Dear design office,

We run a regional forest fire service, with our own aircraft, pilots and workshop. We need an electric multirotor drone that attacks small fires where no engine can drive. We want 100 a year, in the middle of the price range.

Each flight carries 30 kg: 14 litres of liquid and two of our dry-powder canisters. The liquid goes straight down and must be gone within two minutes. The canisters weigh 8 kg, measure 206 mm across the body, 230 mm across the tail ring and 515 mm overall, and have no lugs. Each must drop on its own, and stay on if power fails. Fully laden, the drone must hover for 0.13 hours. Our chargers serve 51.8 V packs.

We take off from forest roads, so the turning propellers must stay inside a 3.5 m circle. In the van it may take 1.4 by 1.4 m of floor and 1.3 m of height. Two people lift it, so without load but with its battery it may weigh 50 kg. Expect 3 g landings, sometimes on one side first, and soot and spray everywhere. If one motor stops, it must still come down under control. The pilot must see both ahead and straight below.

We pay for every repair. Crews change batteries without tools, and blades and motors with hand tools at the roadside. Please add a nozzle for our 52 mm ground hose.

Your builder would be a small drone integrator that works in tube, sheet and machined fittings. It has no composites shop, and any tooling must pay for itself at 100 aircraft a year.

Regards,
Head of Equipment

# The design

### What 30 kg asks of the aircraft

I budget 37 kg for the aircraft with its battery. Adding up the pieces in aluminium gives about 42.5 kg, still to be weighed, so I size for 72.5 kg laden: 711 N, or 118 N per rotor.

- **Energy:** I estimate 8.3 kW to hover at 67 kg. Power grows with mass^1.5, so 72.5 kg takes 9.3 kW. Over 0.13 h that is 1.21 kWh, from a pack of 51.8 V × 28 Ah = 1.45 kWh.
- **Full thrust:** 260 N on one arm, a little over the 245 N its controller allows.
- **Landing:** 3 g on one skid puts 72.5 × 9.81 × 3 ÷ 2 = 1,070 N on each of two legs.
- **Canister:** 350 N on its release, from 3 g and the tension of its strap.

### Choices that shape it

| Question | Chosen | Alternative | Why it loses |
|---|---|---|---|
| Rotors | six, 914 mm | four, 1,119 mm, same disc area | fits the circle, but can't balance with one stopped |
| | | eight, 792 mm | fits at 3.09 m, but adds two motors, controllers and folds to repair |
| Fold | downward | upward | thrust opens the joint, and the arms stand over 1.6 m high |
| Canister hold | webbing sling | lug band on each canister | every canister in stock needs one |
| Spray | two 5 L/min pumps | one | 14 L takes 2.8 minutes |
| Tank | rotationally moulded | welded sheet | necks and strap grooves become extra pieces and seams |

Rotor axes stand on a 1,000 mm radius, so neighbours are 1,000 mm apart and their tips clear by 86 mm.

### An arm that thrust holds shut

The hinge lies 33 mm below the arm's axis, 455 mm from the centre. Thrust presses the end faces together above it. The moment is 260 N × 0.545 m = 142 N m; over about 55 mm, the hinge screw takes 2.6 kN. Its 6 mm shoulder in double shear sees 46 MPa. The latch on top only carries the arm's weight: about 2.4 kg at 545 mm, over 66 mm, is 190 N, or 580 N in a 3 g landing. Its catch pin wedges on a face leaning 7°, which takes up play as it wears. Friction above about 0.1 must keep the pin from climbing out under load, so the latch is to be tested greasy.

Folded inward, the blades end 125 mm outboard of the hinge, so they travel with the outer arm in a foam holder.

The 45 × 1.5 inner tube is worst at the hub's outer collar: 260 × 813 ÷ 2,157 mm³ = 98 MPa. The 40 × 1.5 outer tube sees 75 MPa at its socket.

### Motor and propeller

The motor drives the propeller directly. At about 2,600 rpm, hovering takes 1.56 kW × 0.9 ÷ 272 rad/s = 5.2 N m, against 6 lasting and 12 peak. The canisters' forward weight takes the front rotors to 5.2 × 126 ÷ 118 = 5.6 N m, too close to 6 for an estimate, so the motors' heat is to be tested in a laden hover. Each controller is held to 90 A, which should give 245 N. Six give 1,470 N, twice the laden weight.

At 4,000 rpm a blade pulls 0.105 kg × 0.21 m × (419 rad/s)² = 3.9 kN. The 8 mm pivot shoulder is held at both ends, in the hub and in a 4 mm strap, so it isn't a cantilever. Two 6001 bearings carry the shaft.

The controller hangs under the finned lid on which the motor stands, in a sealed case. Its heat leaves through the lid. A 2 mm rubber cord seals the case. It is sunk in the rim, so that the lid, which carries the motor, seats on metal; that takes a wall of 4.4 mm, where sealant would need 2. A heat pad of 50 × 26 mm fills a pocket in the lid, 0.8 mm deep, and the controller seats on the metal round it. If the controller loses 3% of 1.56 kW, or 47 W, a pad of 3 W/m K adds 47 × 0.0008 ÷ (3 × 0.0013) = 10 K.

### Legs, tank and canisters

Battery box, tank and canisters stack below the hub, and the legs leave 197 mm under the canisters' tail rings. Landing on one skid bends a leg below its rack joint: 1,070 × sin 20° × 438 mm ÷ 614 mm³ = 260 MPa. 6061 yields at about 275 MPa, so the legs are 7075, at about 500 MPa. The skids, of the same alloy, are weaker, as they land on foam sleeves beyond the tees. At a sleeve's middle the load makes 1,070 × 147 ÷ 375 mm³ = 420 MPa, but at its outer end, 255 mm from the tee, 730 MPa. They need a stouter tube or shorter ends.

The tank hangs under the box in two steel straps, with its filler ahead of the box. Both pumps feed one downward 4 mm jet, which needs about 1.4 bar at 10 L/min.

The canisters hang 168 mm either side of centre. Dropping one leaves 8 × 9.81 × 0.168 = 13 N m, which the rotors trim with about 4 N. Both also hang about 170 mm ahead of the rotors' centre: 16 × 9.81 × 0.17 = 27 N m, or about 8 N more on each front rotor. A saddle and a pad on the tail ring steady each canister in its single sling.

A 6 mm pin holds the sling's steel tongue, and a spring keeps it shut without power. The 350 N rubs on it twice, at the tongue and at the body. Drawing it greased takes 700 N × 0.15 + 23 N of spring = 128 N; dry, at 0.3, 233 N. The servo's 2 N m on a 7 mm crank gives at least 286 N. The stroke is 11.1 mm, and the tongue is free after 10 at most.

### Materials and processes

| Pieces | Material | Process | What it asks of the shape |
|---|---|---|---|
| Hub plates, rack beams, saddle bar | 6061-T6 | laser | flat; dowel, thread and edge holes made in jigs |
| Arm tubes, legs, skids, rack tubes | 6061-T6 inner arm, 7075-T6 others | sawn, drilled | straight, cross holes only |
| Fold halves, latch lever, blade hub | 7075-T6 | milled | few set-ups |
| Collars, leg heads, controller cases and lids, release bodies | 6061-T6 | milled | open pockets |
| Pod clamp | 6061-T6 | sawn extrusion, milled | constant section |
| Motor base and cap; ring; shaft | 6061-T6; S235; 420 stainless | turned | main seats cut in one chucking |
| Box, rails, rack deck | 5052-H32 | laser, brake | open bends |
| Tank straps, box tabs | 304 stainless | laser, brake | open bends |
| Tees, sway pads, accessory clamps | PA12 | powder printed | no tooling, so odd angles are free |
| Tank | HDPE | rotationally moulded | even 3 mm wall |
| Canopy; lamp domes | ASA; PC | vacuum formed; moulded | draft |
| Blade holders | foam | die-cut | flat |

### Bought parts, leads and hoses

I buy the battery and its socket, stators, magnets, bearings, blades, controllers, avionics, pumps, servos, slings, tank caps, and a camera gimbal that tilts from 20° up to 100° down.

Two 25 mm² leads feed a varnished distribution board in the hub. Full throttle takes about 545 A; the pack gives 560 A for 10 s, then the flight controller backs off to 300 A. Each arm's leads run inside its tubes, coiled twice for slack at the fold. Hoses are 12 × 8 mm, in push-in fittings.

### Building and repairing it

Leg heads, board and legs go on the bottom plate, then the finished arms and the top plate. Box, tank, rack, hoses and avionics follow. Battery, propellers and canisters come last.

A blade comes off with one screw. For a motor, six M3 screws free the lid, and four more and a plug free the controller from it. Motor and lid are changed as one, because the motor's plug is wider than the lid's hole; the new lid brings its own heat pad, the cord stays in the case's rim, and the case is then leak-tested. A new controller is slower, because its leads must be drawn through the arm.

### Check against the brief

- **30 kg payload:** met on thrust, 1,470 N against 711 N; tank volume, about 17 L, to be measured.
- **0.13 h hover at 51.8 V:** to be tested; calculated at 84% of the pack.
- **Liquid out in two minutes:** 1.4 minutes at the pumps' rating; to be tested.
- **Separate drops, held without power:** met by layout; dirty pins to be tested.
- **3.5 m circle:** met, 2.91 m.
- **Van space:** met, about 1.23 × 1.12 m and 1.17 m high.
- **50 kg:** met on either estimate, 37 or 42.5 kg; to be weighed.
- **3 g landing:** missed, as a landing on the skids' ends would bend them; to be tested once they are stronger. The printed tees, the arms' latches and the feet of the tank's straps are the other doubts; their stresses must be worked out before release. The rack deck is estimated at 150 MPa against 193.
- **One motor stopped:** to be tested. Four rotors give 178 N each, but at 7.8 N m they exceed their lasting torque, and yaw control suffers: as neighbours turn opposite ways, it can be corrected in one direction only. The flight controller must then give up heading to keep the aircraft level. It must land at once. How long the motors bear that torque, against the time a descent takes, is still to be calculated before release.
- **Soot and spray:** to be tested. The fan draws unfiltered air through the battery box, where the main leads' lugs are bare; they need covers, which the model lacks.
- **View ahead and below:** met. The camera hangs 340 mm out on its arm. Close to the hub, at 232 mm, it would look down on a canister, whose tail ring reaches 168 + 115 = 283 mm from centre. Now the ring lies 340 − 283 = 57 mm inboard of the lens and 535 mm below it, 6° off the view straight down. The legs' joints frame that view, about 60 mm fore and aft.
- **Repairs:** met for batteries, behind a door with four thumb screws, and for blades. Missed in part for motors: hand tools change them, and cord and pad spare the crew sealant and heat paste, but the case still needs a leak test at the roadside. Tests must show that it can go.
- **52 mm hose nozzle:** met, with a 52 mm shank that is bound into the hose; supplied loose.
- **Price:** not costed. Nor is it shown that the tooling for tank, canopy, lamp domes and pod extrusion pays for itself at 100 aircraft a year; both need quotes.

I accept one other weak spot: aluminium costs several kilograms against carbon. Two more could burn or cut someone. The motor feeds have no fuses, so the protection of their leads is missed; each needs one at the distribution board, sized to carry full throttle yet blow before its lead burns. Still to be worked out are a fuse that can break all that the full pack, at 14 × 4.2 = 58.8 V, feeds into a short, and room for six of them on a board that its sockets fill. The battery's short-circuit cut-off must wait for that fuse, or all six motors stop; its delay can be set only once the fuse is chosen. And there is no stop button: the radio kills the motors and the battery's switch isolates the aircraft. That switch lies inside the ring of propellers, so the flight controller is set to stop the motors too if the radio fails on the ground. The hazard stays open until the aircraft has a stop that can be reached from outside the ring.

The model that follows has neither the fuses, the delayed cut-off nor that stop. I hold back its release for all three, and for the stronger skids, the lug covers and the calculations named above.

design.py (build123d, millimetres) builds the pieces and their assembly, and ends with product, the parts list, where each made piece names the folder of its shop programs. Its other words: bodies: what moves as one, the first standing still; joins: how the copies of a body hold; joints: a tree, each at 0 in the pose drawn; stops: copies that meet at the end of a range; loops: pins that close a linkage; springs: their two ends; cables: drawn only; order: each copy with the way it comes from, and how far; show: about six seconds of the product at work; beside: lies by the product; slings: cloth or cord fast to two bodies; yearly: how many are made in a year; spec: the ratings, loads, sizes and flows of such a product; drives: what moves each axis; tools: tool points with their payload; balances: it walks, flies, swims or balances. Part 1 of 4:

FILE: design.py
import math
from collections import defaultdict
from itertools import accumulate

from build123d import *


# ---- Threads and holes
PITCH = {3: 0.5, 4: 0.7, 5: 0.8, 6: 1.0}
CLEAR = {3: 3.4, 4: 4.5, 5: 5.5, 6: 6.6}
SUNK_HEAD = {4: 8.96, 5: 11.2}  # ISO 10642
CLINCH_HOLE, RIVET_HOLE = 5.4, 3.3
GROMMET, DECK_GROMMET, TERMINAL_GROMMET = (16, 12), (12, 8), (18, 13.5)  # hole and bore; the hub's let an XT30 plug through
LEAD_IN = 0.5

# ---- Skeleton
ARMS, ARM_Z, ROTOR_R, FOLD_R = 6, 1000, 1000, 455
ARM_ANGLES = [360 / ARMS * k for k in range(ARMS)]
BAY_ANGLES = [a + 180 / ARMS for a in ARM_ANGLES]

# ---- Hub
HUB_R, HUB_CORNER, HUB_GAP, PLATE_T = 188, 22, 54, 3
HUB_LOW, HUB_HIGH = ARM_Z - HUB_GAP / 2 - PLATE_T, ARM_Z + HUB_GAP / 2 + PLATE_T
COLLAR_W, COLLAR_T, COLLAR_D, COLLAR_STUB, COLLAR_WAIST_R, COLLAR_SCREW_Y, COLLAR_RS = 80, 12, 50, 20, 15, 29, (100, 181)
COLLAR_RIVET_X = (COLLAR_T + COLLAR_STUB) / 2
COLLAR_PIN, COLLAR_PIN_L, COLLAR_PIN_DEEP, COLLAR_PIN_Y = 5, 10, 8.5, 18  # dowels place the arms and hand their moment to the plates
PANEL_T, PANEL_SCREW_Y, PANEL_SCREW_Z = 1, 35.5, 20
HATCH_D, TRAY_D, TRAY_T, TRAY_SCREW_R, TRAY_SLOT_R = 150, 178, 2, 83, 58
WIRE_BAYS, WINDOW_R, GROMMET_R, FAN_GROMMET = (30, 150, 210, 330), 132, 174, (0, -118)
BOARD_D, BOARD_T, BOARD_POST, BOARD_POST_R = 146, 2, 8, 66
BOARD_Z = HUB_LOW + PLATE_T + BOARD_POST
SOCKET_R, SOCKET_L, SOCKET_W, SOCKET_H, PLUG_DEEP, PLUG_L, PLUG_PITCH = 33, 24.6, 20.8, 10.5, 11, 17, 10.9  # XT90
OUTLET_R, OUTLET_BAYS, OUTLET_SIZE, OUTLET_PLUG_H = 57, (210, 270, 330), (5.3, 10.3, 9), 8  # XT30
MAIN_PITCH, MAIN_HOLE, SOCKET_HOLE, OUTLET_PITCH, OUTLET_HOLE = 26, 6.3, 3.8, 5, 1.8  # the terminals' and the sockets' pins in the board
TERMINAL_D, TERMINAL_L, EYE_T, EYE_BARREL, EYE_REACH = 14, 19, 2.5, 10, 27  # M6 terminals under the board, and the battery leads' lugs
MAIN_Z = BOARD_Z - TERMINAL_L - EYE_BARREL / 2
SENSOR, SENSOR_BORE, SENSOR_Y, SENSOR_EAR, SENSOR_PITCH = (34, 14, 28), 15, -62, 3, 44  # current sensor round the plus lead
GASKET_T, GASKET_SET, CANOPY_T, CANOPY_POST, CANOPY_WASHER = 3, 2, 2, 15, 0.5  # the canopy squeezes its foam gasket by a third
CANOPY_ROOF = CANOPY_POST - GASKET_SET + CANOPY_T
CANOPY_SCREWS = [(145, 0), (-145, 0), *[(x, y) for x in (-141, 141) for y in (-84, 84)]]
CANOPY_STEP = [(45, -174), (124, -105), (130, 0), (124, 105), (60, 170)]
CANOPY_SPINE = [(46, -171), (76, -95), (106, 10), (94, 115), (52, 166)]
STEP_H, SPINE_H, SPINE_NOSE_H, SPINE_FLANK = 5, 36, 25, 48

# ---- Arms: x runs outward; the fold's sizes count from its seam
INNER_D, INNER_WALL, INNER_START, OUTER_D, OUTER_WALL = 45, 1.5, 90, 40, 1.5
ROOT_D, ROOT_L, SLEEVE_D, SLEEVE_L, FOLD_BORE, FOLD_LIP, FOLD_EDGE, BOND = 50, 68, 45, 62, 36, 8, 3, 0.25
FOLD_RIVET_X, RIB_W, RIB_TOP, RIB_BLEND = 40, 12, 35, 6.5
HINGE_Z, HINGE_R, HINGE_PIN, FORK_W, FORK_L, HINGE_PLAY, HINGE_SPACER, FOLD_ANGLE = -33, 6, 6, 30, 18, 0.1, 3, 90
FORK_TOP = 1 - ROOT_D / 2
HEEL_FROM, HEEL_TO, HEEL_W, HEEL_RELIEF = 13, 22, 16, 0.5  # the folded arm's lug lies flat on the heel, this far from the hinge
LEVER_X, LEVER_Z, LEVER_TILT, LEVER_LIFT, LEVER_PIN, LEVER_PIN_L = 16, 30.5, 5, 6, 4, 20
LEVER_W, LEVER_SLOT, LEVER_TOP, LEVER_WEB, LEVER_NOSE, LEVER_TAIL = 22, 12.4, 8.5, 5.55, -84, 22
CATCH = (-78, -4.5)  # the catch pin, from the lever's pivot
POST_L, SEAT_L, SEAT_Z, SEAT_D, SEAT_DEEP, LATCH_SPRING_X = 22, 38, 27, 6.5, 1.5, 31
LATCH_SPRING = dict(wire=0.8, outer=6, active_coils=5, free_length=13.5, fitted_length=10)
LEVER_AT = Pos(LEVER_X, 0, LEVER_Z) * Rot(0, LEVER_TILT, 0)
CATCH_AT = (LEVER_AT * Pos(CATCH[0], 0, CATCH[1])).position
TOOTH_LEDGE, TOOTH_TOP, TOOTH_RAMP, WEDGE = 29.2, 37.5, 22, 7  # the catch pin wedges on the tooth's face and sinks as it wears
TOOTH_X, TOOTH_TIP_X = [CATCH_AT.X + LEVER_PIN / 2 / math.cos(math.radians(WEDGE)) + (z - CATCH_AT.Z) * math.tan(math.radians(WEDGE))
                        for z in (TOOTH_LEDGE, TOOTH_TOP)]
SLACK_X, SLACK_R, SLACK_PITCH, SLACK_TURNS = 190, 14, 80, 2  # the leads are coiled in the inner tube and can give 75
CONDUIT_D, CONDUIT_Z = 14, -4  # sheathes the leads across the fold, and pushes them back as the arm comes up

# ---- Pod: x from the rotor's axis, z from the arm's
POD_L, POD_D, POD_TOP_W, POD_SLIT, POD_LUG_W, POD_LUG_Z, POD_FOOT_W = 88, 46, 42, 2, 13, -39, 26
POD_SCREWS, POD_SCREW_Z, POD_FOOT_T, POD_NOTCHES, POD_NOTCH = (-36, -9, 18), -30, 3, (-22.5, 4.5, 31.5), 8
WIRE_HOLE_X, WIRE_HOLE_D = -2, 25  # its bush lets an XT90 plug through
POD_KEY_X, POD_KEY_HOLE = 20, 4.1  # a screw through the clamp's roof enters the tube, and so sets the rotor upright and its reach
CASE_X0, CASE_X1, CASE_W, CASE_H, CASE_WALL, CASE_FLOOR = -92, 45.5, 66, 18, 4.4, 2.5
CORD_GROOVE, CORD_DEEP, CORD_W = 2.4, 1.5, 2.1  # a 2 mm rubber cord, which the lid squeezes level with the case's rim
CASE_Z = POD_D / 2 + 1
TEST_PORT = (20, 12.5)  # in the case's outer end; a screw shuts it after the leak test
CASE_SCREWS = [(x, y) for x in (-34, 20) for y in (-17.5, 17.5)]
LID_SCREWS = [(x, y) for x in (-84, -30, 36) for y in (-29.6, 29.6)]  # outside the cord
LID_Z, LID_T, FIN_H, FIN_L, FINS, FIN_T, FIN_PITCH = CASE_Z + CASE_H, 6, 6, 32, 6, 2, 8.5
ESC_X, ESC_SIZE, ESC_EAR = -53, (66, 44, 13), 6  # under the fins, clear of the motor's screws
HEAT_PAD = (50, 26, 0.8)  # 1 thick, squeezed into a pocket of the lid
ESC_SCREWS = [(ESC_X + x, y) for x in (-20, 20) for y in (-17, 17)]
ESC_END, ESC_Z = ESC_X + ESC_SIZE[0] / 2, LID_Z - ESC_SIZE[2] / 2
PHASE_PLUG, PHASE_PLUG_Y, PHASE_PLUG_L, PHASE_PLUG_DEEP = (18, 7), 11, 16, 8
DOME_D, DOME_L, DOME_SPIGOT, DOME_WALL, DOME_SCREW_X, LAMP_D, LAMP_T = 43, 26, 12, 2.2, 37.5, 39.5, 1.6
LAMP_FLAT = 17.6  # keys the lamp board to the dome
LAMP_X = POD_L / 2 - DOME_SPIGOT - LAMP_T
TUBE_END = LAMP_X - 1

# ---- Motor
MOTOR_Z = LID_Z + LID_T
MOTOR_D, PILOT_D, PILOT_H, FLANGE_T, MOTOR_SCREW_R = 104, 54, 1, 3, 19
PHASE_AT, PHASE_D, PHASE_LEAD, PHASE_R = (32, 14), 12, 3.8, 2.6
BASE_POCKET, BASE_POCKET_DEEP = (33, 44), 17  # between the bearings' seat and the stator's
STATOR_D, STATOR_BORE, STATOR_H, STATOR_Z, SLOTS, POLES, AIR_GAP, MAGNET_BOND = 96, 48, 20, 57, 36, 42, 0.4, 0.1
BEARING_D, BEARING_RACE, BEARING_W, BEARING_ZS, SHAFT_D, WAVE_H = 28, 17.1, 8, (53, 71), 12, 0.8  # 6001
BASE_TOP = BEARING_ZS[1] + BEARING_W
RING_Z, RING_BORE, CAP_Z, CAP_TOP, CAP_SPIGOT, CAP_ROOF = 52, 100.8, 82, 91, 4, 3.5
CAP_BOSS_D, CAP_RIM_D, SHAFT_HEAD_D, SHAFT_HEAD_H, RETAINER_D, RETAINER_T = 38, 96, 18, 2, 17, 4
VENTS, VENT_Z, VENT_H, VENT_D, VENT_R = 12, 83.5, 3, 25, 59

# ---- Propeller, 36 x 19 inch
PIVOT_Y, PIVOT_D, PIVOT_L, PIVOT_SUNK, PIVOT_RELIEF, EAR_D, EAR_T, HUB_BOSS, HUB_SCREW, STRAP_T = 36, 8, 20, 2.8, 7, 24, 12, 30, 10, 4
ROOT_T, THRUST_T, SPRING_T, BLADE_TOE = 10.5, 1, 0.5, 3.5
BLADE_OPEN, BLADE_SWING = 90 + BLADE_TOE, 206
PIVOT_Z = CAP_TOP + EAR_T
BLADE_Z, STRAP_Z = PIVOT_Z + THRUST_T + ROOT_T / 2, PIVOT_Z - PIVOT_SUNK + PIVOT_L - STRAP_T
# from the pivot: chord, thickness, angle, drop
BLADE_ROWS = [(4, 20, 9, 0, 0), (17, 23, 9, 1, 0), (34, 32, 9, 11, 0.5), (58, 49, 8.5, 22, 2), (95, 65, 8, 26, 4), (150, 68, 7, 22, 7),
              (220, 60, 5.5, 17, 10), (290, 49, 4.2, 13, 12), (350, 38, 3.2, 11, 13.5), (395, 27, 2.2, 10, 14.5), (421, 10, 1, 10, 15)]
HOLDER_R, HOLDER_T, HOLDER_W, HOLDER_TOP, HOLDER_SLOT, HOLDER_THROAT, HOLDER_GRIP = 765, 12, 127, 123.5, (102, 76, 111), 28, 0.6
HOLDER_RUN = (-12, HOLDER_R - HOLDER_T / 2 - FOLD_R - SLEEVE_L)  # from tight on the blades to the fold

# ---- Landing gear
TRACK, SKID_Z, LEG_LEAN, LEG_SPREAD, FOOT_Y = 1000, 18, 20, 4, 118
LEG_D, SKID_D, GEAR_WALL, SKID_L, FOAM_D, FOAM_L, PRINT_PLAY, LEG_PLAY = 25, 20, 1.5, 814, 36, 215, 0.3, 0.2
LEG_START, LEG_L, LEG_BOLT = 14, 988, 26
HEAD_T, HEAD_BOSS, HEAD_DEEP, HEAD_BRIDGE = 32, 32, 59, 21
HEAD_SCREWS = [(x, y) for x in (-5, 9) for y in (-24, 24)]
RACK_Z, RACK_D, RACK_START, RACK_BOLT, RACK_SOCKET, TEE_WALL = 459, 20, 20, 62, 72, 4
LEG_TEE, RACK_TEE, SKID_TEE, TEE_L, FOOT_SOCKET, GUSSET_T = 36, 34, 28, 64, 46, 6  # the tees' diameters round leg, rack tube and skid
SIN_LEAN, COS_LEAN = math.sin(math.radians(LEG_LEAN)), math.cos(math.radians(LEG_LEAN))
SIN_SPREAD, COS_SPREAD = math.sin(math.radians(LEG_SPREAD)), math.cos(math.radians(LEG_SPREAD))
HEAD_RUN, RACK_RUN = [(z - SKID_Z) / COS_LEAN / COS_SPREAD for z in (HUB_LOW, RACK_Z)]
HEAD_X, RACK_X = [TRACK / 2 - run * COS_SPREAD * SIN_LEAN for run in (HEAD_RUN, RACK_RUN)]
HEAD_Y, RACK_Y = [FOOT_Y - run * SIN_SPREAD for run in (HEAD_RUN, RACK_RUN)]
RACK_RAKE = math.degrees(math.asin(SIN_LEAN * COS_SPREAD))

# ---- Box
BOX_W, BOX_L, BOX_LOW, BOX_HIGH, BOX_T, BOX_FLANGE = 286, 300, 731, 964, 1.2, 22
FLOOR_W, FLOOR_T, FLOOR_BOLT_X, STRAP_YS = 328, 2.5, 155, (-95, 95)
WINDOW, WINDOW_PITCH = 52, (60, 76)  # in the floor; two take the tank's bosses
BOX_RIVET_Y, BOX_RIVET_ZS = 137, (750, 848, 946)
FAN_Z, FAN_S, FAN_T, FAN_P, FAN_BORE, GUARD_WIRE = 843, 80, 25, 71.5, 76, 1.6  # 80 mm fan
TAB_X, TAB_W, TAB_T, TAB_LOW, TAB_ZS, TAB_BOLT_Y = 39, 20, 3, 920, (931, 949), 136
LOOP_Y, LOOP_ZS, LOOP_L, LOOP_H, LOOP_FOOT = -116, (832, 905), 28, 15, 14
BATTERY, BATTERY_Y, DOCK, DOCK_Z, DOCK_BACK = (180, 250, 140), 21, (36, 14, 16), 45.5, 36
RAIL_PLAY, RAIL_L, RAIL_LIP, FLARE_START, FLARE_L, FLARE_ANGLE = 0.5, 240, 16, 124, 22, 20  # the lips flare toward the door
STOP_Y, STOP_T, STOP_W, STOP_H = BATTERY_Y - BATTERY[1] / 2, 2, 124, 62
FLOAT, FLOAT_X, FLOAT_HOLE, FLOAT_RIM, DOCK_FLANGE = 2, 30, 11, 2, 4  # the socket floats on rubber, so that the rails alone carry the battery
DOOR_GAP, DOOR_W, DOOR_TOP = (183, 902), 232, 914
SWITCH_WINDOW, CUP_HOLE, CUP_H = (64, 36), 7, 6  # the door leaves the battery's switch free, and its screws are captive
DOOR_PAD, DOOR_PAD_X = (30, 60, 6), 68  # squeezed to 4, they keep the battery on its socket
DOOR_SCREWS = [(x, z) for x in (-106, 106) for z in (755, 885)]
RAIL_STUDS, STOP_STUDS = [(105, -80), (105, 0), (105, 80)], [(-52, STOP_Y - 15), (52, STOP_Y - 15)]
FLOOR_Z = BOX_LOW - FLOOR_T

# ---- Tank
TANK_SIDE = [(138, FLOOR_Z), (166, 608), (134, 560)]  # half width and height
TANK_FRONT, TANK_BACK, TANK_R, TANK_WALL, TANK_STRAP_T, TANK_STRAP_W = -176, 210, 22, 3, 0.8, 20
STRAP_SIDE, STRAP_R, GROOVE_W = [(132.5, FLOOR_Z), (160.5, 609), (130, 561)], 18, 28  # the straps lie in grooves, 5 deep at the sides
DRAW_GAP, DRAW_DROP, DRAW_PLATE_H = 12, 9, 15  # a bolt under the tank draws each strap's halves together
STRAP_PLATE_T, STRAP_PLATE_X = 4, 136
NOSE_W, NOSE_Y, NOSE_TOP, NOSE_LOW, NOSE_BLEND, FILLER_Y = 140, -300, 710, 614, 14, -236
NECK_D, NECK_TOP, LID_D, LID_H, LID_LOW = 80, 752, 112, 46, 715
NECK_PITCH, NECK_RIDGE, FILLER_THREAD, DRAIN_THREAD, SEAL_T, SEAL_SQUEEZE = 6, 2, (719, 2), (550, 1), 2, 0.4  # buttress threads: start and turns
DRAIN_D, DRAIN_Y, DRAIN_LOW, DRAIN_PORT_Z, FILLER_HOLE, DRAIN_HOLE = 40, 10, 542, 526, 50, 24

# ---- Rack, pumps and releases
DECK_W, DECK_FRONT, DECK_BACK, DECK_TOP = 296, -215, 116, 578
DECK_T, DECK_BEND_R = 3, 4  # the deck carries both releases
DECK_Z = RACK_Z + RACK_D / 2
BEAM_X, BEAM_T, BEAM_LOW, BEAM_FRONT, BEAM_PINCH, BEAM_SCREW_Y = 115, 8, 15, -204, 0.5, 16
PAD_L, PAD_LIP, PAD_PLAY, PAD_W = 36, 16, 2, 112
SADDLE_Y, SADDLE_T, SADDLE_BAR, SADDLE_PLAY = -184, 5, 14, 0.2  # the sling draws the canister against this saddle and the sway pad
TRIM_T, TRIM_SQUEEZE, TRIM_ARC = 3, 0.5, 52  # rubber on the saddle's edge
BEAM_SCREW_YS = [BEAM_FRONT + 8, *[y + dy for y in (-RACK_Y, RACK_Y) for dy in (-BEAM_SCREW_Y, BEAM_SCREW_Y)]]
PUMP_X, PUMP_OUT, PUMP_PORT_ZS, PUMP_PORT_X, PUMP_FEET = 100, 32, (590, 470), 34, [(x, z) for x in (-37, 37) for z in (-25, -95)]
PUMP_Y = DECK_FRONT - PUMP_OUT
HOSE_D, HOSE_BORE, FITTING_L, HOSE_GRIP, TEE_Y, TEE_H, TEE_ARM, TEE_LUG = 12, 8, 26, 20, 95, 11, 32, 28
JET_D, JET_OUT, JET_DROP = 4, 18, 42  # 10 L/min takes 1.4 bar at the jet and 2 at the pumps
LEAD_HOLES, LEAD_Z = (-28, 28), 492
RELEASE_X, SLING_Y, RELEASE_Z, RELEASE_PIN, RELEASE_BACK, RELEASE_WALL, RELEASE_LUG = 30, -128, 446.5, 6, -9, 8, 7
RELEASE_LUGS, RELEASE_SCREWS = [(-7.5, 10.5), (54.5, 59.5)], (0, 52)
CLEVIS, RELEASE_FRONT, RELEASE_PIN_L = (5, 17), 12, 70  # the clevis is a closed slot that guides the tongue, and the pin runs in waterproof grease
SPOOL_D, SPOOL_ROOT, SPOOL_L, SPOOL_RIM, SPOOL_GROOVE = 17, 9.5, 13, 2, 3.1
CRANK, CRANK_SWING, SERVO_Y, SERVO_EAR = 7, 105, 5.6, 2.5  # the short crank draws the pin under a loaded sling
RELEASE_STROKE = 2 * CRANK * math.sin(math.radians(CRANK_SWING / 2))
SERVO_X = RELEASE_LUGS[0][1] + SPOOL_RIM + SPOOL_GROOVE / 2 + RELEASE_STROKE / 2
SERVO_HOLES = [(x, y) for x in (-34.85, 14.65) for y in (-5, 5)]  # standard servo
RELEASE_SPRING = dict(wire=1, outer=11, active_coils=12, free_length=52,
                      fitted_length=RELEASE_LUGS[1][0] - RELEASE_LUGS[0][1] - SPOOL_L)  # 15 N with the pin shut
TONGUE_T, TONGUE_SLOT, TONGUE_BAR, WEB_W, WEB_T, ANCHOR_X, BUCKLE_Z = 3, 18, 5, 25, 1.5, 300, 408
TONGUE_W, TONGUE_HOLE = 16, 8  # with its shoulders against the clevis, the hole is in line with the pin
STOWED_DROP, ROLL_D, ROLL_DROP = 56, 36, 24  # the empty station's sling is drawn up short and its end rolled
BUCKLE_H, BUCKLE_BAR, BUCKLE_BAR_Z = 24, 4, 8.5
CAN_D, CAN_X, CAN_Z, CAN_NOSE, CAN_L, FIN_RING_D, FIN_RING_L, DROP = 206, 168, 312, -415, 515, 230, 80, 195
SPARE, SPARE_AWAY, SPARE_TIP, BLOCK_W, BLOCK_H, COIL, COIL_H = (-252, -585), 200, 718, 266, 300, (-118, 85), 38
MAST_R, AERIAL_R, CAMERA_R, MAST_D, MAST_L, CLIP_W, CLIP_BOSS, CLIP_SEAT = 226, 256, 340, 6, 120, 18, 42, 27  # the camera looks down past a canister
CLIP_BOLT_Y, CLIP_EAR, CLIP_SLIT = INNER_D / 2 + 10, 7, 2
STEM_BOLT_Z, STEM_BOLT_GRIP, PAN_Z, TILT_Z = 35, 15, 58, 100  # a cross bolt keys the gimbal's stem in its clamp

# ---- Electrics
CONTROLLER, RECEIVER, CAN_HUB, RECEIVER_AT, POWER_MODULE, POWER_AT = (56, 72, 18), (36, 50, 13), (36, 50, 11), (22, 134), (44, 54, 14), (0, -134)
REGULATOR, REGULATOR_X, REGULATOR_Z, SERVO_SUPPLY, SERVO_SUPPLY_Y = (47, 34, 24), 35, 536, (44, 26, 14), -170
REGULATOR_SCREW_Z = 548
LOOM_D, LOOM_OFF, TIE_RUNS = 7, 17, (620, 720)

UP, DOWN = (Align.CENTER, Align.CENTER, Align.MIN), (Align.CENTER, Align.CENTER, Align.MAX)
X, Y, Z = Vector(1, 0, 0), Vector(0, 1, 0), Vector(0, 0, 1)


# ================================================================ features
def polar(r, angle):
    return r * math.cos(math.radians(angle)), r * math.sin(math.radians(angle))


def facing(point, normal):
    """A place on a face, with z along its outward normal."""
    return Plane(origin=point, z_dir=normal).location


def bore(d, deep, chamfer=0.0):
    """A hole down from each current place, with a lead-in."""
    Cylinder(d / 2, deep, align=DOWN, mode=Mode.SUBTRACT)
    if chamfer:
        Cone(d / 2, d / 2 + chamfer, chamfer, align=DOWN, mode=Mode.SUBTRACT)


def tapped(d, deep, drilled):
    bore(d, deep)
    bore(d - PITCH[d], drilled)


def sunk(d, deep):
    bore(CLEAR[d], deep, (SUNK_HEAD[d] - CLEAR[d]) / 2)


def corner(sketch, x, y):
    return sketch.vertices().sort_by_distance((x, y, 0))[0]


def outline(points):
    """A polygon; a third number rounds that corner."""
    area = sum(a[0] * b[1] - a[1] * b[0] for a, b in zip(points, [*points[1:], points[0]]))
    with BuildSketch() as s:
        Polygon(*[p[:2] for p in (points if area > 0 else points[::-1])], align=None)
        for p in points:
            if len(p) > 2 and p[2]:
                fillet(corner(s, *p[:2]), p[2])
    return s.sketch


def both_sides(half):
    return [*half, *[(-p[0], *p[1:]) for p in half[::-1] if p[0]]]


def turned(points):
    """Revolves (radius, z) points about z."""
    revolve(Plane.XZ * outline(points), Axis.Z)


def beside(points, by, closed=False):
    """The corners of a line that runs to the left of the given one."""
    ps = [Vector(*p[:2]) for p in points]
    lefts = [Z.cross((b - a).normalized()) for a, b in zip(ps, ps[1:] + ps[:closed])]
    pairs = zip([lefts[-1 if closed else 0], *lefts], lefts if closed else [*lefts, lefts[-1]])
    return [tuple(p + (a + b) * (by / (1 + a.dot(b))))[:2] for p, (a, b) in zip(ps, pairs)]


def bent(plane, points, thick, radii):
    """Section of a bent sheet: points follow one face, the sheet lies to their left; radii are inside ones."""
    far = beside(points, thick)
    lefts = [(b[0] - a[0]) * (c[1] - b[1]) > (b[1] - a[1]) * (c[0] - b[0]) for a, b, c in zip(points, points[1:], points[2:])]
    near = [points[0], *[(*p, r + thick * left) for p, r, left in zip(points[1:], radii, lefts)], points[-1]]
    far = [far[0], *[(*p, r + thick * (not left)) for p, r, left in zip(far[1:], radii, lefts)], far[-1]]
    return plane * outline(near + far[::-1])


def hub_outline(inset=0.0):
    with BuildSketch() as s:
        RegularPolygon(HUB_R - inset, 2 * ARMS, major_radius=False, rotation=90 / ARMS)
        fillet(s.vertices(), HUB_CORNER - inset)
    return s.sketch


def pipe(d, wall, length):
    Cylinder(d / 2, length, align=UP)
    Cylinder(d / 2 - wall, length, align=UP, mode=Mode.SUBTRACT)


def cross_hole(d, z, way=Y):
    with Locations(facing((0, 0, z), way)):
        Cylinder(d / 2, 60, mode=Mode.SUBTRACT)


# ================================================================ hub
COLLAR_SCREWS = [tuple((Rot(0, 0, a) * Pos(r, y)).position)[:2] for a in ARM_ANGLES for r in COLLAR_RS for y in (-COLLAR_SCREW_Y, COLLAR_SCREW_Y)]
COLLARS = [Pos(COLLAR_RS[1], 0) * Rot(0, 0, 180), Pos(COLLAR_RS[0], 0)]  # along an arm; their stubs face each other
COLLAR_PINS = [tuple((Rot(0, 0, a) * at * Pos(0, COLLAR_PIN_Y)).position)[:2] for a in ARM_ANGLES for at in COLLARS]
HEAD_BOLTS = [(s * (HEAD_X + x), y) for s in (1, -1) for x, y in HEAD_SCREWS]
TAB_BOLTS = [(x, y) for x in (-TAB_X, TAB_X) for y in (-TAB_BOLT_Y, TAB_BOLT_Y)]
BOARD_POSTS = [polar(BOARD_POST_R, a) for a in WIRE_BAYS]
GROMMETS = [*[polar(GROMMET_R, a) for a in WIRE_BAYS], FAN_GROMMET]
TERMINALS = [(s * MAIN_PITCH / 2, 0) for s in (1, -1)]  # plus and minus
SENSOR_SCREWS = [(TERMINALS[0][0] + s * SENSOR_PITCH / 2, SENSOR_Y) for s in (1, -1)]
PANEL_SCREWS = [(y, z) for y in (-PANEL_SCREW_Y, PANEL_SCREW_Y) for z in (-PANEL_SCREW_Z, PANEL_SCREW_Z)]
TRAY_SCREWS = [polar(TRAY_SCREW_R, a) for a in BAY_ANGLES]


def make_bottom_plate():
    with BuildPart() as p:
        with BuildSketch():
            add(hub_outline())
            for d, points in ((CLEAR[5], COLLAR_SCREWS + HEAD_BOLTS + TAB_BOLTS), (CLEAR[3], BOARD_POSTS), (GROMMET[0], GROMMETS),
                              (TERMINAL_GROMMET[0], TERMINALS), (COLLAR_PIN + 0.1, COLLAR_PINS), (3, SENSOR_SCREWS)):
                with Locations(points):
                    Circle(d / 2, mode=Mode.SUBTRACT)
        extrude(amount=PLATE_T)
    return p.part


def make_top_plate():
    with BuildPart() as p:
        with BuildSketch() as sketch:
            add(hub_outline())
            Circle(HATCH_D / 2, mode=Mode.SUBTRACT)
            for d, points in ((CLEAR[5], COLLAR_SCREWS), (CLEAR[3], CANOPY_SCREWS), (3, TRAY_SCREWS), (COLLAR_PIN + 0.1, COLLAR_PINS)):
                with Locations(points):
                    Circle(d / 2, mode=Mode.SUBTRACT)
            with Locations([Location(polar(WINDOW_R, a), a) for a in WIRE_BAYS]):
                Trapezoid(76, 50, 70, rotation=90, mode=Mode.SUBTRACT)  # cable windows
            fillet(sketch.vertices(Select.LAST), 10)
            with Locations([Location(polar(sum(COLLAR_RS) / 2, a), a) for a in ARM_ANGLES if a % 180]):
                RectangleRounded(56, 32, 10, mode=Mode.SUBTRACT)  # for lightness
        extrude(amount=PLATE_T)
    return p.part


def make_controller_plate():
    with BuildPart() as p:
        with BuildSketch():
            Circle(TRAY_D / 2)
            with Locations(TRAY_SCREWS):
                Circle(CLEAR[3] / 2, mode=Mode.SUBTRACT)
            with PolarLocations(TRAY_SLOT_R, ARMS):
                SlotOverall(32, 14, mode=Mode.SUBTRACT)  # for the motors' signal leads
            with Locations((0, -TRAY_SLOT_R)):
                SlotOverall(32, 14, rotation=90, mode=Mode.SUBTRACT)
        extrude(amount=TRAY_T)
    return p.part


def make_tube_collar():
    """Ties both plates to the arm's tube, which runs along x through the origin."""
    with BuildPart() as p:
        with BuildSketch(Plane.YZ):
            Rectangle(COLLAR_W, HUB_GAP)
            with GridLocations(COLLAR_D + 2 * COLLAR_WAIST_R + 1, 1, 2, 1):
                Circle(COLLAR_WAIST_R, mode=Mode.SUBTRACT)
        extrude(amount=COLLAR_T / 2, both=True)
        with Locations(facing((COLLAR_T / 2, 0, 0), X)):
            Cylinder(COLLAR_D / 2, COLLAR_STUB, align=UP)
        with Locations(facing((COLLAR_T / 2 + COLLAR_STUB, 0, 0), X), facing((-COLLAR_T / 2, 0, 0), -X)):
            bore(INNER_D + BOND, COLLAR_STUB, LEAD_IN)
        with Locations([facing((0, y, s * HUB_GAP / 2), Z * s) for y in (-COLLAR_SCREW_Y, COLLAR_SCREW_Y) for s in (1, -1)]):
            tapped(5, 10.5, 13)
        with Locations([facing((0, COLLAR_PIN_Y, s * HUB_GAP / 2), Z * s) for s in (1, -1)]):
            bore(COLLAR_PIN - 0.02, COLLAR_PIN_DEEP)
        with Locations([facing((-COLLAR_T / 2, y, z), -X) for y, z in PANEL_SCREWS]):
            tapped(3, 6.5, 9)
        with Locations(facing((COLLAR_RIVET_X, COLLAR_D / 2, 0), Y)):
            bore(RIVET_HOLE, COLLAR_D)
    return p.part


PANEL_CORNER = HUB_R * math.tan(math.radians(90 / ARMS))
PANEL_END = tuple((Rot(0, 0, 180 / ARMS) * Pos(HUB_R, -0.2)).position)[:2]
PANEL_BEND = (Plane.XY, [(PANEL_END[0], -PANEL_END[1]), (HUB_R, -PANEL_CORNER), (HUB_R, PANEL_CORNER), PANEL_END], PANEL_T, [HUB_CORNER - PANEL_T] * 2)


def make_side_panel():
    with BuildPart() as p:
        extrude(bent(*PANEL_BEND), amount=HUB_GAP / 2 - 0.3, both=True)
        for s in (1, -1):
            with Locations(Rot(0, 0, s * 180 / ARMS) * facing((HUB_R + 1, 0, 0), X)):
                bore(INNER_D + 1, 4)
            with Locations([Rot(0, 0, s * 180 / ARMS) * facing((HUB_R + 1, -s * PANEL_SCREW_Y, z), X) for z in (-PANEL_SCREW_Z, PANEL_SCREW_Z)]):
                bore(4, 4)
    return p.part


def canopy_body(inset, below=0.0):
    """The canopy's outside, or with inset its inside; z counts from the rim."""
    roof, draft = CANOPY_ROOF - inset, 5

    def plan(half, back, z):
        return Plane.XY.offset(z) * outline([(*q, 36 - back) for q in beside(both_sides(half), back, closed=True)])

    with BuildPart() as drum:
        extrude(Plane.XY.offset(-below) * hub_outline(0.4 + inset - below * math.tan(math.radians(draft))), amount=roof + below, taper=draft)
        fillet(drum.edges().group_by(Axis.Z)[-1], 6 - inset)
    with BuildPart() as step:
        extrude(plan(CANOPY_STEP, inset / 2 - 1, roof - 1), amount=STEP_H + 1, taper=60)
    with BuildPart() as spine:
        extrude(plan(CANOPY_SPINE, inset / 2, roof - 2), amount=SPINE_H + 4 - CANOPY_ROOF, taper=SPINE_FLANK)
        with BuildSketch(Plane.YZ):  # its crown, from nose to tail
            with BuildLine():
                crown = ThreePointArc((-HUB_R, SPINE_NOSE_H - 3 - inset), (20, SPINE_H - inset), (HUB_R, SPINE_NOSE_H + 1 - inset))
                Polyline(crown @ 1, (HUB_R, 0), (-HUB_R, 0), crown @ 0)
            make_face()
        extrude(amount=HUB_R, both=True, mode=Mode.INTERSECT)
    with BuildPart() as p:
        add([drum.part, step.part, spine.part])
    return p.part


def make_canopy():
    with BuildPart() as p:
        add(canopy_body(0))
        add(canopy_body(CANOPY_T, 1), mode=Mode.SUBTRACT)
        with Locations([(x, y, CANOPY_ROOF) for x, y in CANOPY_SCREWS]):
            bore(4.5, CANOPY_T)
    return p.part


def make_canopy_gasket():
    with BuildPart() as p:
        with BuildSketch():
            add(hub_outline())
            add(hub_outline(7), mode=Mode.SUBTRACT)
            with Locations([q for q in COLLAR_SCREWS if math.hypot(*q) > HUB_R - 20]):
                Circle(5, mode=Mode.SUBTRACT)  # round the screws' heads
        extrude(amount=GASKET_T)
    return p.part


def make_distribution_board():
    with BuildPart() as p:
        with BuildSketch():
            Circle(BOARD_D / 2)
            with Locations(BOARD_POSTS):
                Circle(1.6, mode=Mode.SUBTRACT)
            with Locations(TERMINALS):
                Circle(MAIN_HOLE / 2, mode=Mode.SUBTRACT)
            with PolarLocations(SOCKET_R, ARMS), GridLocations(1, PLUG_PITCH, 1, 2):
                Circle(SOCKET_HOLE / 2, mode=Mode.SUBTRACT)
            with Locations([Location(polar(OUTLET_R, a), a) for a in OUTLET_BAYS]), GridLocations(1, OUTLET_PITCH, 1, 2):
                Circle(OUTLET_HOLE / 2, mode=Mode.SUBTRACT)
        extrude(amount=BOARD_T)
    return p.part


# ================================================================ arms
INNER_L, OUTER_L = FOLD_R - FOLD_LIP - INNER_START, ROTOR_R + TUBE_END - FOLD_R - FOLD_LIP
INNER_RIVET_RS = (COLLAR_RS[0] + COLLAR_RIVET_X, COLLAR_RS[1] - COLLAR_RIVET_X, FOLD_R - FOLD_RIVET_X)
ALONG = Plane((0, 0, 0), x_dir=Z, z_dir=X).location  # lays a tube's z along the arm and its x upward


def make_inner_tube():
    with BuildPart() as p:
        pipe(INNER_D, INNER_WALL, INNER_L)
        for r in INNER_RIVET_RS:
            cross_hole(RIVET_HOLE, r - INNER_START)
    return p.part


def make_outer_tube():
    with BuildPart() as p:
        pipe(OUTER_D, OUTER_WALL, OUTER_L)
        cross_hole(RIVET_HOLE, FOLD_RIVET_X - FOLD_LIP)
        with Locations(facing((OUTER_D / 2, 0, OUTER_L - TUBE_END + WIRE_HOLE_X), X)):
            bore(WIRE_HOLE_D, 12)
        with Locations(facing((OUTER_D / 2, 0, OUTER_L - TUBE_END + POD_KEY_X), X)):
            bore(POD_KEY_HOLE, 4)
    return p.part


def fold_section(d, top, lug, x):
    """Round body with the latch rib above and the hinge lug below, at x."""
    with BuildSketch() as s:
        Circle(d / 2)
        if top:
            Rectangle(RIB_W, top, align=(Align.CENTER, Align.MIN))
        if lug:
            Rectangle(lug, HINGE_R - HINGE_Z, align=(Align.CENTER, Align.MAX))
        fillet([v for v in s.vertices() if abs(math.hypot(v.X, v.Y) - d / 2) < 0.001 and abs(v.Y) > 1], RIB_BLEND)
    return Plane.YZ.offset(x) * s.sketch


def heel_section():
    return Plane.YZ.offset(-FORK_L) * outline(both_sides([(FORK_W / 2, HINGE_Z), (FORK_W / 2, HINGE_Z - HINGE_R), (HEEL_W / 2, HINGE_Z - HEEL_TO, 2)]))


def leads_way(body, seam, length):
    """The bore through half a fold; the leads slide over its rounded mouth."""
    with Locations(facing((0, 0, 0), seam)):
        bore(FOLD_BORE, length)
    fillet(body.edges(Select.LAST).filter_by(GeomType.CIRCLE).sort_by(Axis((0, 0, 0), seam))[-1], FOLD_EDGE)


RAMP = [(TOOTH_TIP_X + 2, TOOTH_TOP), (TOOTH_TIP_X + 2 + TOOTH_RAMP, ROOT_D / 2 + 0.5)]  # lifts the catch pin as the arm comes up


def make_fold_root():
    with BuildPart() as p:
        extrude(fold_section(ROOT_D, TOOTH_LEDGE, 0, -ROOT_L), amount=ROOT_L + TOOTH_X)
        extrude(fold_section(ROOT_D, TOOTH_TOP, 0, TOOTH_X), amount=-TOOTH_X - FORK_L)
        extrude(fold_section(ROOT_D, TOOTH_TOP, FORK_W, -FORK_L), amount=FORK_L)
        extrude(heel_section(), amount=FORK_L - HINGE_R)
        with Locations(facing((0, 0, HINGE_Z), Y)):
            Cylinder(HINGE_R, FORK_W)
        wedge = outline([(TOOTH_X, TOOTH_LEDGE), (TOOTH_TIP_X, TOOTH_TOP), (TOOTH_X, TOOTH_TOP)])
        ramp = outline([RAMP[0], (*RAMP[1], 8), (1, RAMP[1][1]), (1, TOOTH_TOP + 1), (RAMP[0][0], TOOTH_TOP + 1)])
        for side in (wedge, ramp):
            extrude(Plane.XZ * side, amount=RIB_W, both=True, mode=Mode.SUBTRACT)
        with BuildSketch(Plane.YZ.offset(-HINGE_R - HEEL_RELIEF)):  # the fork
            with Locations((0, HINGE_Z - HEEL_FROM)):
                RectangleRounded(RIB_W + 2 * HINGE_PLAY, FORK_TOP - HINGE_Z + HEEL_FROM, 3, align=(Align.CENTER, Align.MIN))
        extrude(amount=3 * HINGE_R, mode=Mode.SUBTRACT)
        leads_way(p, X, ROOT_L)
        with Locations(facing((-ROOT_L, 0, 0), -X)):
            bore(INNER_D + BOND, ROOT_L - FOLD_LIP, LEAD_IN)
        with Locations(facing((0, FORK_W / 2, HINGE_Z), Y)):
            bore(HINGE_PIN + 0.03, FORK_W, 0.3)
        with Locations(facing((-FOLD_RIVET_X, ROOT_D / 2, 0), Y)):
            bore(RIVET_HOLE, ROOT_D)
    return p.part


def make_fold_sleeve():
    with BuildPart() as p:
        extrude(fold_section(SLEEVE_D, RIB_TOP, RIB_W, 0), amount=POST_L)
        extrude(fold_section(SLEEVE_D, SEAT_Z, 0, POST_L), amount=SEAT_L - POST_L)
        with Locations(facing((SEAT_L, 0, 0), X)):
            Cylinder(SLEEVE_D / 2, SLEEVE_L - SEAT_L, align=UP)
        with Locations(facing((0, 0, HINGE_Z), Y)):
            Cylinder(HINGE_R, RIB_W)
        leads_way(p, -X, SLEEVE_L)
        with Locations(facing((SLEEVE_L, 0, 0), X)):
            bore(OUTER_D + BOND, SLEEVE_L - FOLD_LIP, LEAD_IN)
        for x, z, d in ((0, HINGE_Z, HINGE_PIN), (LEVER_X, LEVER_Z, LEVER_PIN)):
            with Locations(facing((x, RIB_W, z), Y)):
                bore(d + 0.03, 2 * RIB_W)
        with Locations(facing((FOLD_RIVET_X, SLEEVE_D / 2, 0), Y)):
            bore(RIVET_HOLE, SLEEVE_D)
        with Locations((LATCH_SPRING_X, 0, SEAT_Z)):
            bore(SEAT_D, SEAT_DEEP)
    return p.part


LEVER_SEAT_X = LATCH_SPRING_X - LEVER_X - 0.4


def make_latch_lever():
    """Its pivot is the origin; the thumb presses the tail."""
    side = outline([(LEVER_NOSE, LEVER_TOP, 2), (LEVER_NOSE, -8.5, 4), (-72, -8.5, 4), (-62, 1, 8), (-14, 1, 8), (-5, -4.2, 4), (5, -4.2, 4),
                    (LEVER_TAIL, 2, 2), (LEVER_TAIL, LEVER_TOP, 2)])
    with BuildPart() as p:
        extrude(Plane.XZ * side, amount=LEVER_W / 2, both=True)
        with Locations((0, 0, LEVER_WEB)):
            Box(-2 * LEVER_NOSE, LEVER_SLOT, 20, align=DOWN, mode=Mode.SUBTRACT)
        with Locations([facing((x, LEVER_W / 2, z), Y) for x, z in ((0, 0), CATCH)]):
            bore(LEVER_PIN + 0.03, LEVER_W, 0.3)  # the pins are bonded, which leaves the thin eyes free of stress
        with Locations(facing((LEVER_SEAT_X, 0, LEVER_WEB), -Z)):
            bore(SEAT_D, 1)
    return p.part


def coil(outer, wire, fitted_length, **_):
    with BuildPart() as p:
        pipe(outer, wire, fitted_length)
    return p.part


def make_latch_spring():
    return coil(**LATCH_SPRING)


def make_blade_holder():
    """Hooks on the tube from the side; its mouth lies toward +x."""
    (wide, low, high), edge, lip = HOLDER_SLOT, HOLDER_W / 2, HOLDER_THROAT / 2
    corners = [(edge, HOLDER_TOP, 12), (edge, 21, 6), (26, lip, 20), (0, lip), (0, -lip), (22, -lip, 6), (edge - 12, -22, 12), (edge - 2, -38, 12),
               (38, -58, 12), (14, -58, 14),
               (-edge, -45, 8), (-edge, HOLDER_TOP, 12)]
    with BuildPart() as p:
        with BuildSketch():
            add(outline(corners))
            Circle((OUTER_D - HOLDER_GRIP) / 2, mode=Mode.SUBTRACT)
            with Locations((0, (low + high) / 2)):
                RectangleRounded(wide, high - low, 4, mode=Mode.SUBTRACT)
            with Locations(polar(38.5, 75)):
                Circle(HOLDER_T / 2, mode=Mode.SUBTRACT)  # as wide and as far from the tube as the foam is thick
        extrude(amount=HOLDER_T)
    return p.part


def clamp_half(boss):
    """The tube runs along x through the origin."""
    with BuildPart() as p:
        with Locations(facing((0, 0, 0), X)):
            Cylinder(INNER_D / 2 + TEE_WALL, CLIP_W)
        Box(CLIP_W, 2 * CLIP_BOLT_Y + 12, CLIP_EAR, align=UP)
        if boss:
            Cylinder(7, CLIP_BOSS, align=UP)
            with Locations(facing((0, 0, STEM_BOLT_Z), Y)):
                Cylinder(3.6, STEM_BOLT_GRIP)
            cross_hole(CLEAR[3], STEM_BOLT_Z)
            with Locations((0, 0, CLIP_BOSS)):
                bore(MAST_D + 0.2, CLIP_BOSS - CLIP_SEAT, LEAD_IN)
        with Locations(facing((0, 0, 0), X)):
            Cylinder(INNER_D / 2, CLIP_W, mode=Mode.SUBTRACT)
        split(bisect_by=Plane.XY.offset(CLIP_SLIT / 2))
        with Locations([(0, y, CLIP_EAR) for y in (-CLIP_BOLT_Y, CLIP_BOLT_Y)]):
            bore(CLEAR[4], CLIP_EAR)
    return p.part


def make_accessory_clamp():
    return clamp_half(True)


def make_clamp_cap():
    return clamp_half(False)


def make_mast():
    with BuildPart() as p:
        Cylinder(MAST_D / 2, MAST_L, align=UP)
    return p.part


# ================================================================ pod and motor
def pod_section():
    """The extruded section of the pod clamp, before it is bored and slit."""
    with BuildSketch() as s:
        Circle(POD_D / 2)
        add(outline(both_sides([(POD_TOP_W / 2, CASE_Z, 1), (POD_TOP_W / 2, 0), (POD_LUG_W / 2, 0), (POD_LUG_W / 2, POD_LUG_Z + POD_FOOT_T, 1),
                                (POD_FOOT_W / 2, POD_LUG_Z + POD_FOOT_T, 1), (POD_FOOT_W / 2, POD_LUG_Z, 1)])))
    return s.sketch


def make_pod_clamp():
    with BuildPart() as p:
        extrude(Plane.YZ * pod_section(), amount=POD_L / 2, both=True)
        with Locations(facing((-POD_L / 2, 0, 0), -X)):
            bore(OUTER_D, POD_L, LEAD_IN)
        Box(POD_L, POD_SLIT, -POD_LUG_Z, align=DOWN, mode=Mode.SUBTRACT)
        with Locations([(x, 0, POD_LUG_Z) for x in POD_NOTCHES]):
            Box(POD_NOTCH, POD_FOOT_W, POD_FOOT_T + 1, align=UP, mode=Mode.SUBTRACT)
        with Locations([facing((x, POD_LUG_W / 2, POD_SCREW_Z), Y) for x in POD_SCREWS]):
            bore(CLEAR[4], POD_LUG_W / 2)
            bore(4, POD_LUG_W)
        with Locations(facing((DOME_SCREW_X, POD_D / 2, 0), Y)):
            bore(3, POD_D)
        with Locations([(x, y, CASE_Z) for x, y in CASE_SCREWS]):
            tapped(4, 8, 9.5)
        for x, d in ((WIRE_HOLE_X, WIRE_HOLE_D), (POD_KEY_X, 4)):
            with Locations((x, 0, CASE_Z)):
                bore(d, CASE_Z)
    return p.part


def case_outline(inset=0.0):
    with BuildSketch() as s:
        with Locations(((CASE_X0 + CASE_X1) / 2, 0)):
            RectangleRounded(CASE_X1 - CASE_X0 - 2 * inset, CASE_W - 2 * inset, 6)
    return s.sketch


def case_room(grow=0.0):
    """The case's inside, or with grow a line round it in the rim."""
    near, far, post = CASE_W / 2 - CASE_WALL, LID_SCREWS[1][1] - CLEAR[3] / 2 - CASE_WALL, 5
    wide, tight = 4.5 + grow, 6 - grow
    x0, x1, x2 = [x for x, _ in LID_SCREWS[::2]]
    half = [(CASE_X0 + CASE_WALL, far, wide), (x0 + post, far, tight), (x0 + post + 6, near, wide), (x1 - post - 6, near, wide), (x1 - post, far, tight),
            (x1 + post, far, tight),
            (x1 + post + 6, near, wide), (x2 - post - 6, near, wide), (x2 - post, far, tight), (CASE_X1 - CASE_WALL, far, wide)]
    room = half + [(x, -y, r) for x, y, r in half[::-1]]
    return outline([(*q, p[2]) for q, p in zip(beside(room, grow, closed=True), room)])


def cord_line(width):
    """A ring of this width along the middle of the case's rim."""
    with BuildSketch() as s:
        add(case_room((CASE_WALL + width) / 2))
        add(case_room((CASE_WALL - width) / 2), mode=Mode.SUBTRACT)
    return s.sketch


def make_controller_case():
    with BuildPart() as p:
        extrude(case_outline(), amount=CASE_H)
        extrude(Plane.XY.offset(CASE_FLOOR) * case_room(), amount=CASE_H, mode=Mode.SUBTRACT)
        with BuildSketch(Plane.XY.offset(CASE_H)):
            add(cord_line(CORD_GROOVE))
        extrude(amount=-CORD_DEEP, mode=Mode.SUBTRACT)
        for d, points in ((CLEAR[3], LID_SCREWS), (CLEAR[4], [*CASE_SCREWS, (POD_KEY_X, 0)]), (WIRE_HOLE_D, [(WIRE_HOLE_X, 0)])):
            with Locations([(x, y, CASE_H) for x, y in points]):
                bore(d, CASE_H)
        with Locations(facing((CASE_X1, *TEST_PORT), X)):
            bore(3, 3 * CASE_WALL)
    return p.part


MOTOR_SCREWS = [polar(MOTOR_SCREW_R, 45 + 90 * k) for k in range(4)]
PIVOTS = [(0, -PIVOT_Y), (0, PIVOT_Y)]
HUB_SCREWS = [(x, y) for x in (-HUB_SCREW, HUB_SCREW) for y in (-HUB_SCREW, HUB_SCREW)]


def make_controller_lid():
    with BuildPart() as p:
        extrude(case_outline(), amount=LID_T)
        with Locations((CASE_X0 + FIN_L / 2, 0, LID_T)), GridLocations(1, FIN_PITCH, 1, FINS):
            Box(FIN_L, FIN_T, FIN_H, align=UP)
        with Locations((0, 0, LID_T)):
            bore(PILOT_D + 0.1, PILOT_H + 0.2, 0.3)
        with Locations([(x, y, LID_T) for x, y in LID_SCREWS + ESC_SCREWS]):
            bore(3, LID_T)
        with BuildSketch():
            with Locations((ESC_X, 0)):
                RectangleRounded(*HEAT_PAD[:2], 3)
        extrude(amount=HEAT_PAD[2], mode=Mode.SUBTRACT)
        with Locations((*PHASE_AT, LID_T)):
            bore(PHASE_D, LID_T)
        with Locations([facing((x, y, 0), -Z) for x, y in MOTOR_SCREWS]):
            sunk(4, LID_T)
    return p.part


BASE_SKIN = [(PILOT_D / 2 - 0.3, MOTOR_Z - PILOT_H), (PILOT_D / 2, MOTOR_Z - PILOT_H + 0.3), (PILOT_D / 2, MOTOR_Z), (45, MOTOR_Z),
             (48, MOTOR_Z + FLANGE_T - 0.8),
             (48, MOTOR_Z + FLANGE_T), (27, MOTOR_Z + FLANGE_T), (27, STATOR_Z), ((STATOR_BORE - 0.06) / 2, STATOR_Z),
             ((STATOR_BORE - 0.06) / 2, BASE_TOP - LEAD_IN),
             ((STATOR_BORE - 0.06) / 2 - LEAD_IN, BASE_TOP)]
SEAT_R = (BEARING_D - 0.02) / 2  # 28 N7 for the 6001 bearings
BASE_BORE = [(SEAT_R + LEAD_IN, BASE_TOP), (SEAT_R, BASE_TOP - LEAD_IN), (SEAT_R, BEARING_ZS[1]), (12.25, BEARING_ZS[1]), (12.25, BEARING_ZS[0] + BEARING_W),
             (SEAT_R, BEARING_ZS[0] + BEARING_W), (SEAT_R, MOTOR_Z - PILOT_H + LEAD_IN), (SEAT_R + LEAD_IN, MOTOR_Z - PILOT_H)]


def make_motor_base():
    with BuildPart() as p:
        turned(BASE_SKIN + BASE_BORE)
        with Locations([facing((x, y, MOTOR_Z - PILOT_H), -Z) for x, y in MOTOR_SCREWS]):
            tapped(4, 9.5, 12)
        with Locations((*PHASE_AT, MOTOR_Z + FLANGE_T)):
            bore(PHASE_D, FLANGE_T)
        with BuildSketch(Plane.XY.offset(BASE_TOP)):
            Circle(BASE_POCKET[1] / 2)
            Circle(BASE_POCKET[0] / 2, mode=Mode.SUBTRACT)
        extrude(amount=-BASE_POCKET_DEEP, mode=Mode.SUBTRACT)
    return p.part


CAP_LOW = BASE_TOP + WAVE_H

def make_motor_cap():
    roof = CAP_TOP - CAP_ROOF
    with BuildPart() as p:
        turned([(0, CAP_TOP), (MOTOR_D / 2 - 1.5, CAP_TOP), (MOTOR_D / 2, CAP_TOP - 1.5), (MOTOR_D / 2, CAP_Z), (RING_BORE / 2 - 0.02, CAP_Z),
                (RING_BORE / 2 - 0.02, CAP_Z - CAP_SPIGOT + LEAD_IN), (RING_BORE / 2 - 0.02 - LEAD_IN, CAP_Z - CAP_SPIGOT), (CAP_RIM_D / 2, CAP_Z - CAP_SPIGOT),
                (CAP_RIM_D / 2, roof),
                (CAP_BOSS_D / 2, roof), (CAP_BOSS_D / 2, CAP_Z), (SHAFT_HEAD_D / 2, CAP_Z), (SHAFT_HEAD_D / 2, CAP_LOW), (0, CAP_LOW)])
        with Locations((0, 0, CAP_TOP)):
            bore(SHAFT_D, CAP_TOP - CAP_LOW, LEAD_IN)
        with Locations([(x, y, CAP_TOP) for x, y in HUB_SCREWS]):
            bore(4, CAP_TOP - CAP_Z)
        with Locations([(x, y, CAP_TOP) for x, y in PIVOTS]):
            bore(PIVOT_RELIEF, CAP_ROOF)  # for the pivot screws' tips
        with Locations((0, 0, VENT_Z)), PolarLocations(VENT_R, VENTS):
            Cylinder(VENT_D / 2, VENT_H, align=UP, mode=Mode.SUBTRACT)
    return p.part


def make_flux_ring():
    with BuildPart() as p:
        turned([(RING_BORE / 2, RING_Z), (MOTOR_D / 2 - 0.8, RING_Z), (MOTOR_D / 2, RING_Z + 0.8), (MOTOR_D / 2, CAP_Z), (RING_BORE / 2, CAP_Z)])
    return p.part


SHAFT_SKIN = [(SHAFT_D / 2 - LEAD_IN, BEARING_ZS[0]), (SHAFT_D / 2 - 0.01, BEARING_ZS[0] + LEAD_IN), (SHAFT_D / 2 - 0.01, BASE_TOP),
              (SHAFT_D / 2 + 0.02, CAP_LOW),
              (SHAFT_D / 2 + 0.02, CAP_TOP), (SHAFT_HEAD_D / 2 - 0.03, CAP_TOP), (SHAFT_HEAD_D / 2 - 0.03, CAP_TOP + SHAFT_HEAD_H - LEAD_IN),
              (SHAFT_HEAD_D / 2 - LEAD_IN, CAP_TOP + SHAFT_HEAD_H)]


def make_motor_shaft():
    with BuildPart() as p:
        turned([(0, BEARING_ZS[0]), *SHAFT_SKIN, (0, CAP_TOP + SHAFT_HEAD_H)])
        with Locations(facing((0, 0, BEARING_ZS[0]), -Z)):
            tapped(5, 10, 13)
    return p.part


def make_shaft_retainer():
    with BuildPart() as p:
        Cylinder(RETAINER_D / 2, RETAINER_T, align=DOWN)
        sunk(5, RETAINER_T)
    return p.part


def yoke_outline():
    with BuildSketch() as s:
        add(outline([(x, y * way, r) for way in (1, -1) for x, y, r in
                     both_sides([(way * HUB_BOSS / 2, HUB_BOSS / 2, 4), (way * 8, HUB_BOSS / 2 + 7, 5), (way * EAR_D / 2, PIVOT_Y - 5, 8),
                                 (way * EAR_D / 2, PIVOT_Y + EAR_D / 2, EAR_D / 2 - 1)])]))
    return s.sketch


def make_blade_hub():
    with BuildPart() as p:
        extrude(yoke_outline(), amount=STRAP_Z - CAP_TOP)
        with Locations([(0, s * (HUB_BOSS / 2 + PIVOT_Y), EAR_T) for s in (1, -1)]):
            Box(2 * HUB_BOSS, 2 * PIVOT_Y - 4, PIVOT_L, align=UP, mode=Mode.SUBTRACT)
        with Locations([(x, y, EAR_T) for x, y in PIVOTS]):
            bore(PIVOT_D + 0.02, PIVOT_SUNK)  # the shoulder, not the thread, takes the blade's pull
            bore(6, EAR_T)
        with Locations([(x, y, STRAP_Z - CAP_TOP) for x, y in HUB_SCREWS]):
            bore(CLEAR[4], STRAP_Z - CAP_TOP)
        with Locations(facing((0, 0, 0), -Z)):
            bore(SHAFT_HEAD_D, SHAFT_HEAD_H + 1, LEAD_IN)
            bore(14, STRAP_Z - CAP_TOP)
    return p.part


def make_blade_strap():
    with BuildPart() as p:
        with BuildSketch():
            add(yoke_outline())
            for d, points in ((CLEAR[4], HUB_SCREWS), (PIVOT_D + 0.1, PIVOTS)):
                with Locations(points):
                    Circle(d / 2, mode=Mode.SUBTRACT)
        extrude(amount=STRAP_T)
    return p.part


def dome_body():
    """Along z, from the shoulder; drafted both ways from it."""
    spigot, inner = OUTER_D / 2 - 0.1, OUTER_D / 2 - 0.1 - DOME_WALL
    with BuildPart() as rib:
        extrude(Plane.YZ * outline([(-20, 2), (POD_LUG_Z + 2, 2), (POD_LUG_Z + 3, 14, 3), (-20, 14)]), amount=2, both=True)
        extrude(Plane.XZ * outline(both_sides([(1.3, 2), (1, 14)])), amount=-POD_LUG_Z, mode=Mode.INTERSECT)
    with BuildPart() as p:
        turned([(inner, -DOME_SPIGOT), (spigot - 0.2, -DOME_SPIGOT), (spigot, 0), (POD_D / 2, 0), (POD_D / 2 - 0.1, 2.5), (DOME_D / 2, 2.5),
                (DOME_D / 2 - 1.2, DOME_L, 9),
                (0, DOME_L), (0, DOME_L - 3), (inner - 0.7, DOME_L - 3, 6)])
        extrude(outline([(-10, -20), (-10, POD_LUG_Z + 1, 3), (10, POD_LUG_Z + 1, 3), (10, -20)]), amount=2.5, taper=1)  # skid that guards the dome
        add(rib.part)
        with BuildSketch(Plane.XY.offset(-DOME_SPIGOT)):
            Circle(spigot - 0.2)
            with Locations((0, LAMP_FLAT + 0.15)):
                Rectangle(10, 5, align=(Align.CENTER, Align.MIN), mode=Mode.INTERSECT)
        extrude(amount=0.2 - LAMP_T)
    return p.part


def make_lamp_dome():
    with BuildPart() as p:
        add(dome_body())
        cross_hole(3.2, DOME_SCREW_X - POD_L / 2, X)
    return p.part


def make_lamp_board():
    with BuildPart() as p:
        Cylinder(LAMP_D / 2, LAMP_T, align=UP)
        split(bisect_by=Plane.XZ.offset(-LAMP_FLAT))
    return p.part


# ================================================================ landing gear
def make_leg():
    with BuildPart() as p:
        pipe(LEG_D, GEAR_WALL, LEG_L)
        cross_hole(CLEAR[4], LEG_BOLT, X)
        cross_hole(CLEAR[4], LEG_L - LEG_BOLT, X)
        cross_hole(CLEAR[5], RACK_RUN - LEG_START, Y)
    return p.part


def make_skid():
    with BuildPart() as p:
        pipe(SKID_D, GEAR_WALL, SKID_L)
        for y in (-FOOT_Y, FOOT_Y):
            cross_hole(CLEAR[4], SKID_L / 2 + y, X)
    return p.part


RACK_L = 2 * (RACK_X - RACK_START)


def make_rack_tube():
    with BuildPart() as p:
        pipe(RACK_D, GEAR_WALL, RACK_L)
        for z in (RACK_BOLT - RACK_START, RACK_L - RACK_BOLT + RACK_START):
            cross_hole(CLEAR[4], z)
    return p.part


def make_skid_sleeve():
    with BuildPart() as p:
        pipe(FOAM_D, (FOAM_D - SKID_D) / 2, FOAM_L)
    return p.part


HEAD_SOCKETS = [Pos(0, s * HEAD_Y) * Rot(s * LEG_SPREAD, 0, 0) for s in (1, -1)]
HEAD_FACE = Rot(0, LEG_LEAN, 0)
LEG_TOP = LEG_START + LEG_L - HEAD_RUN
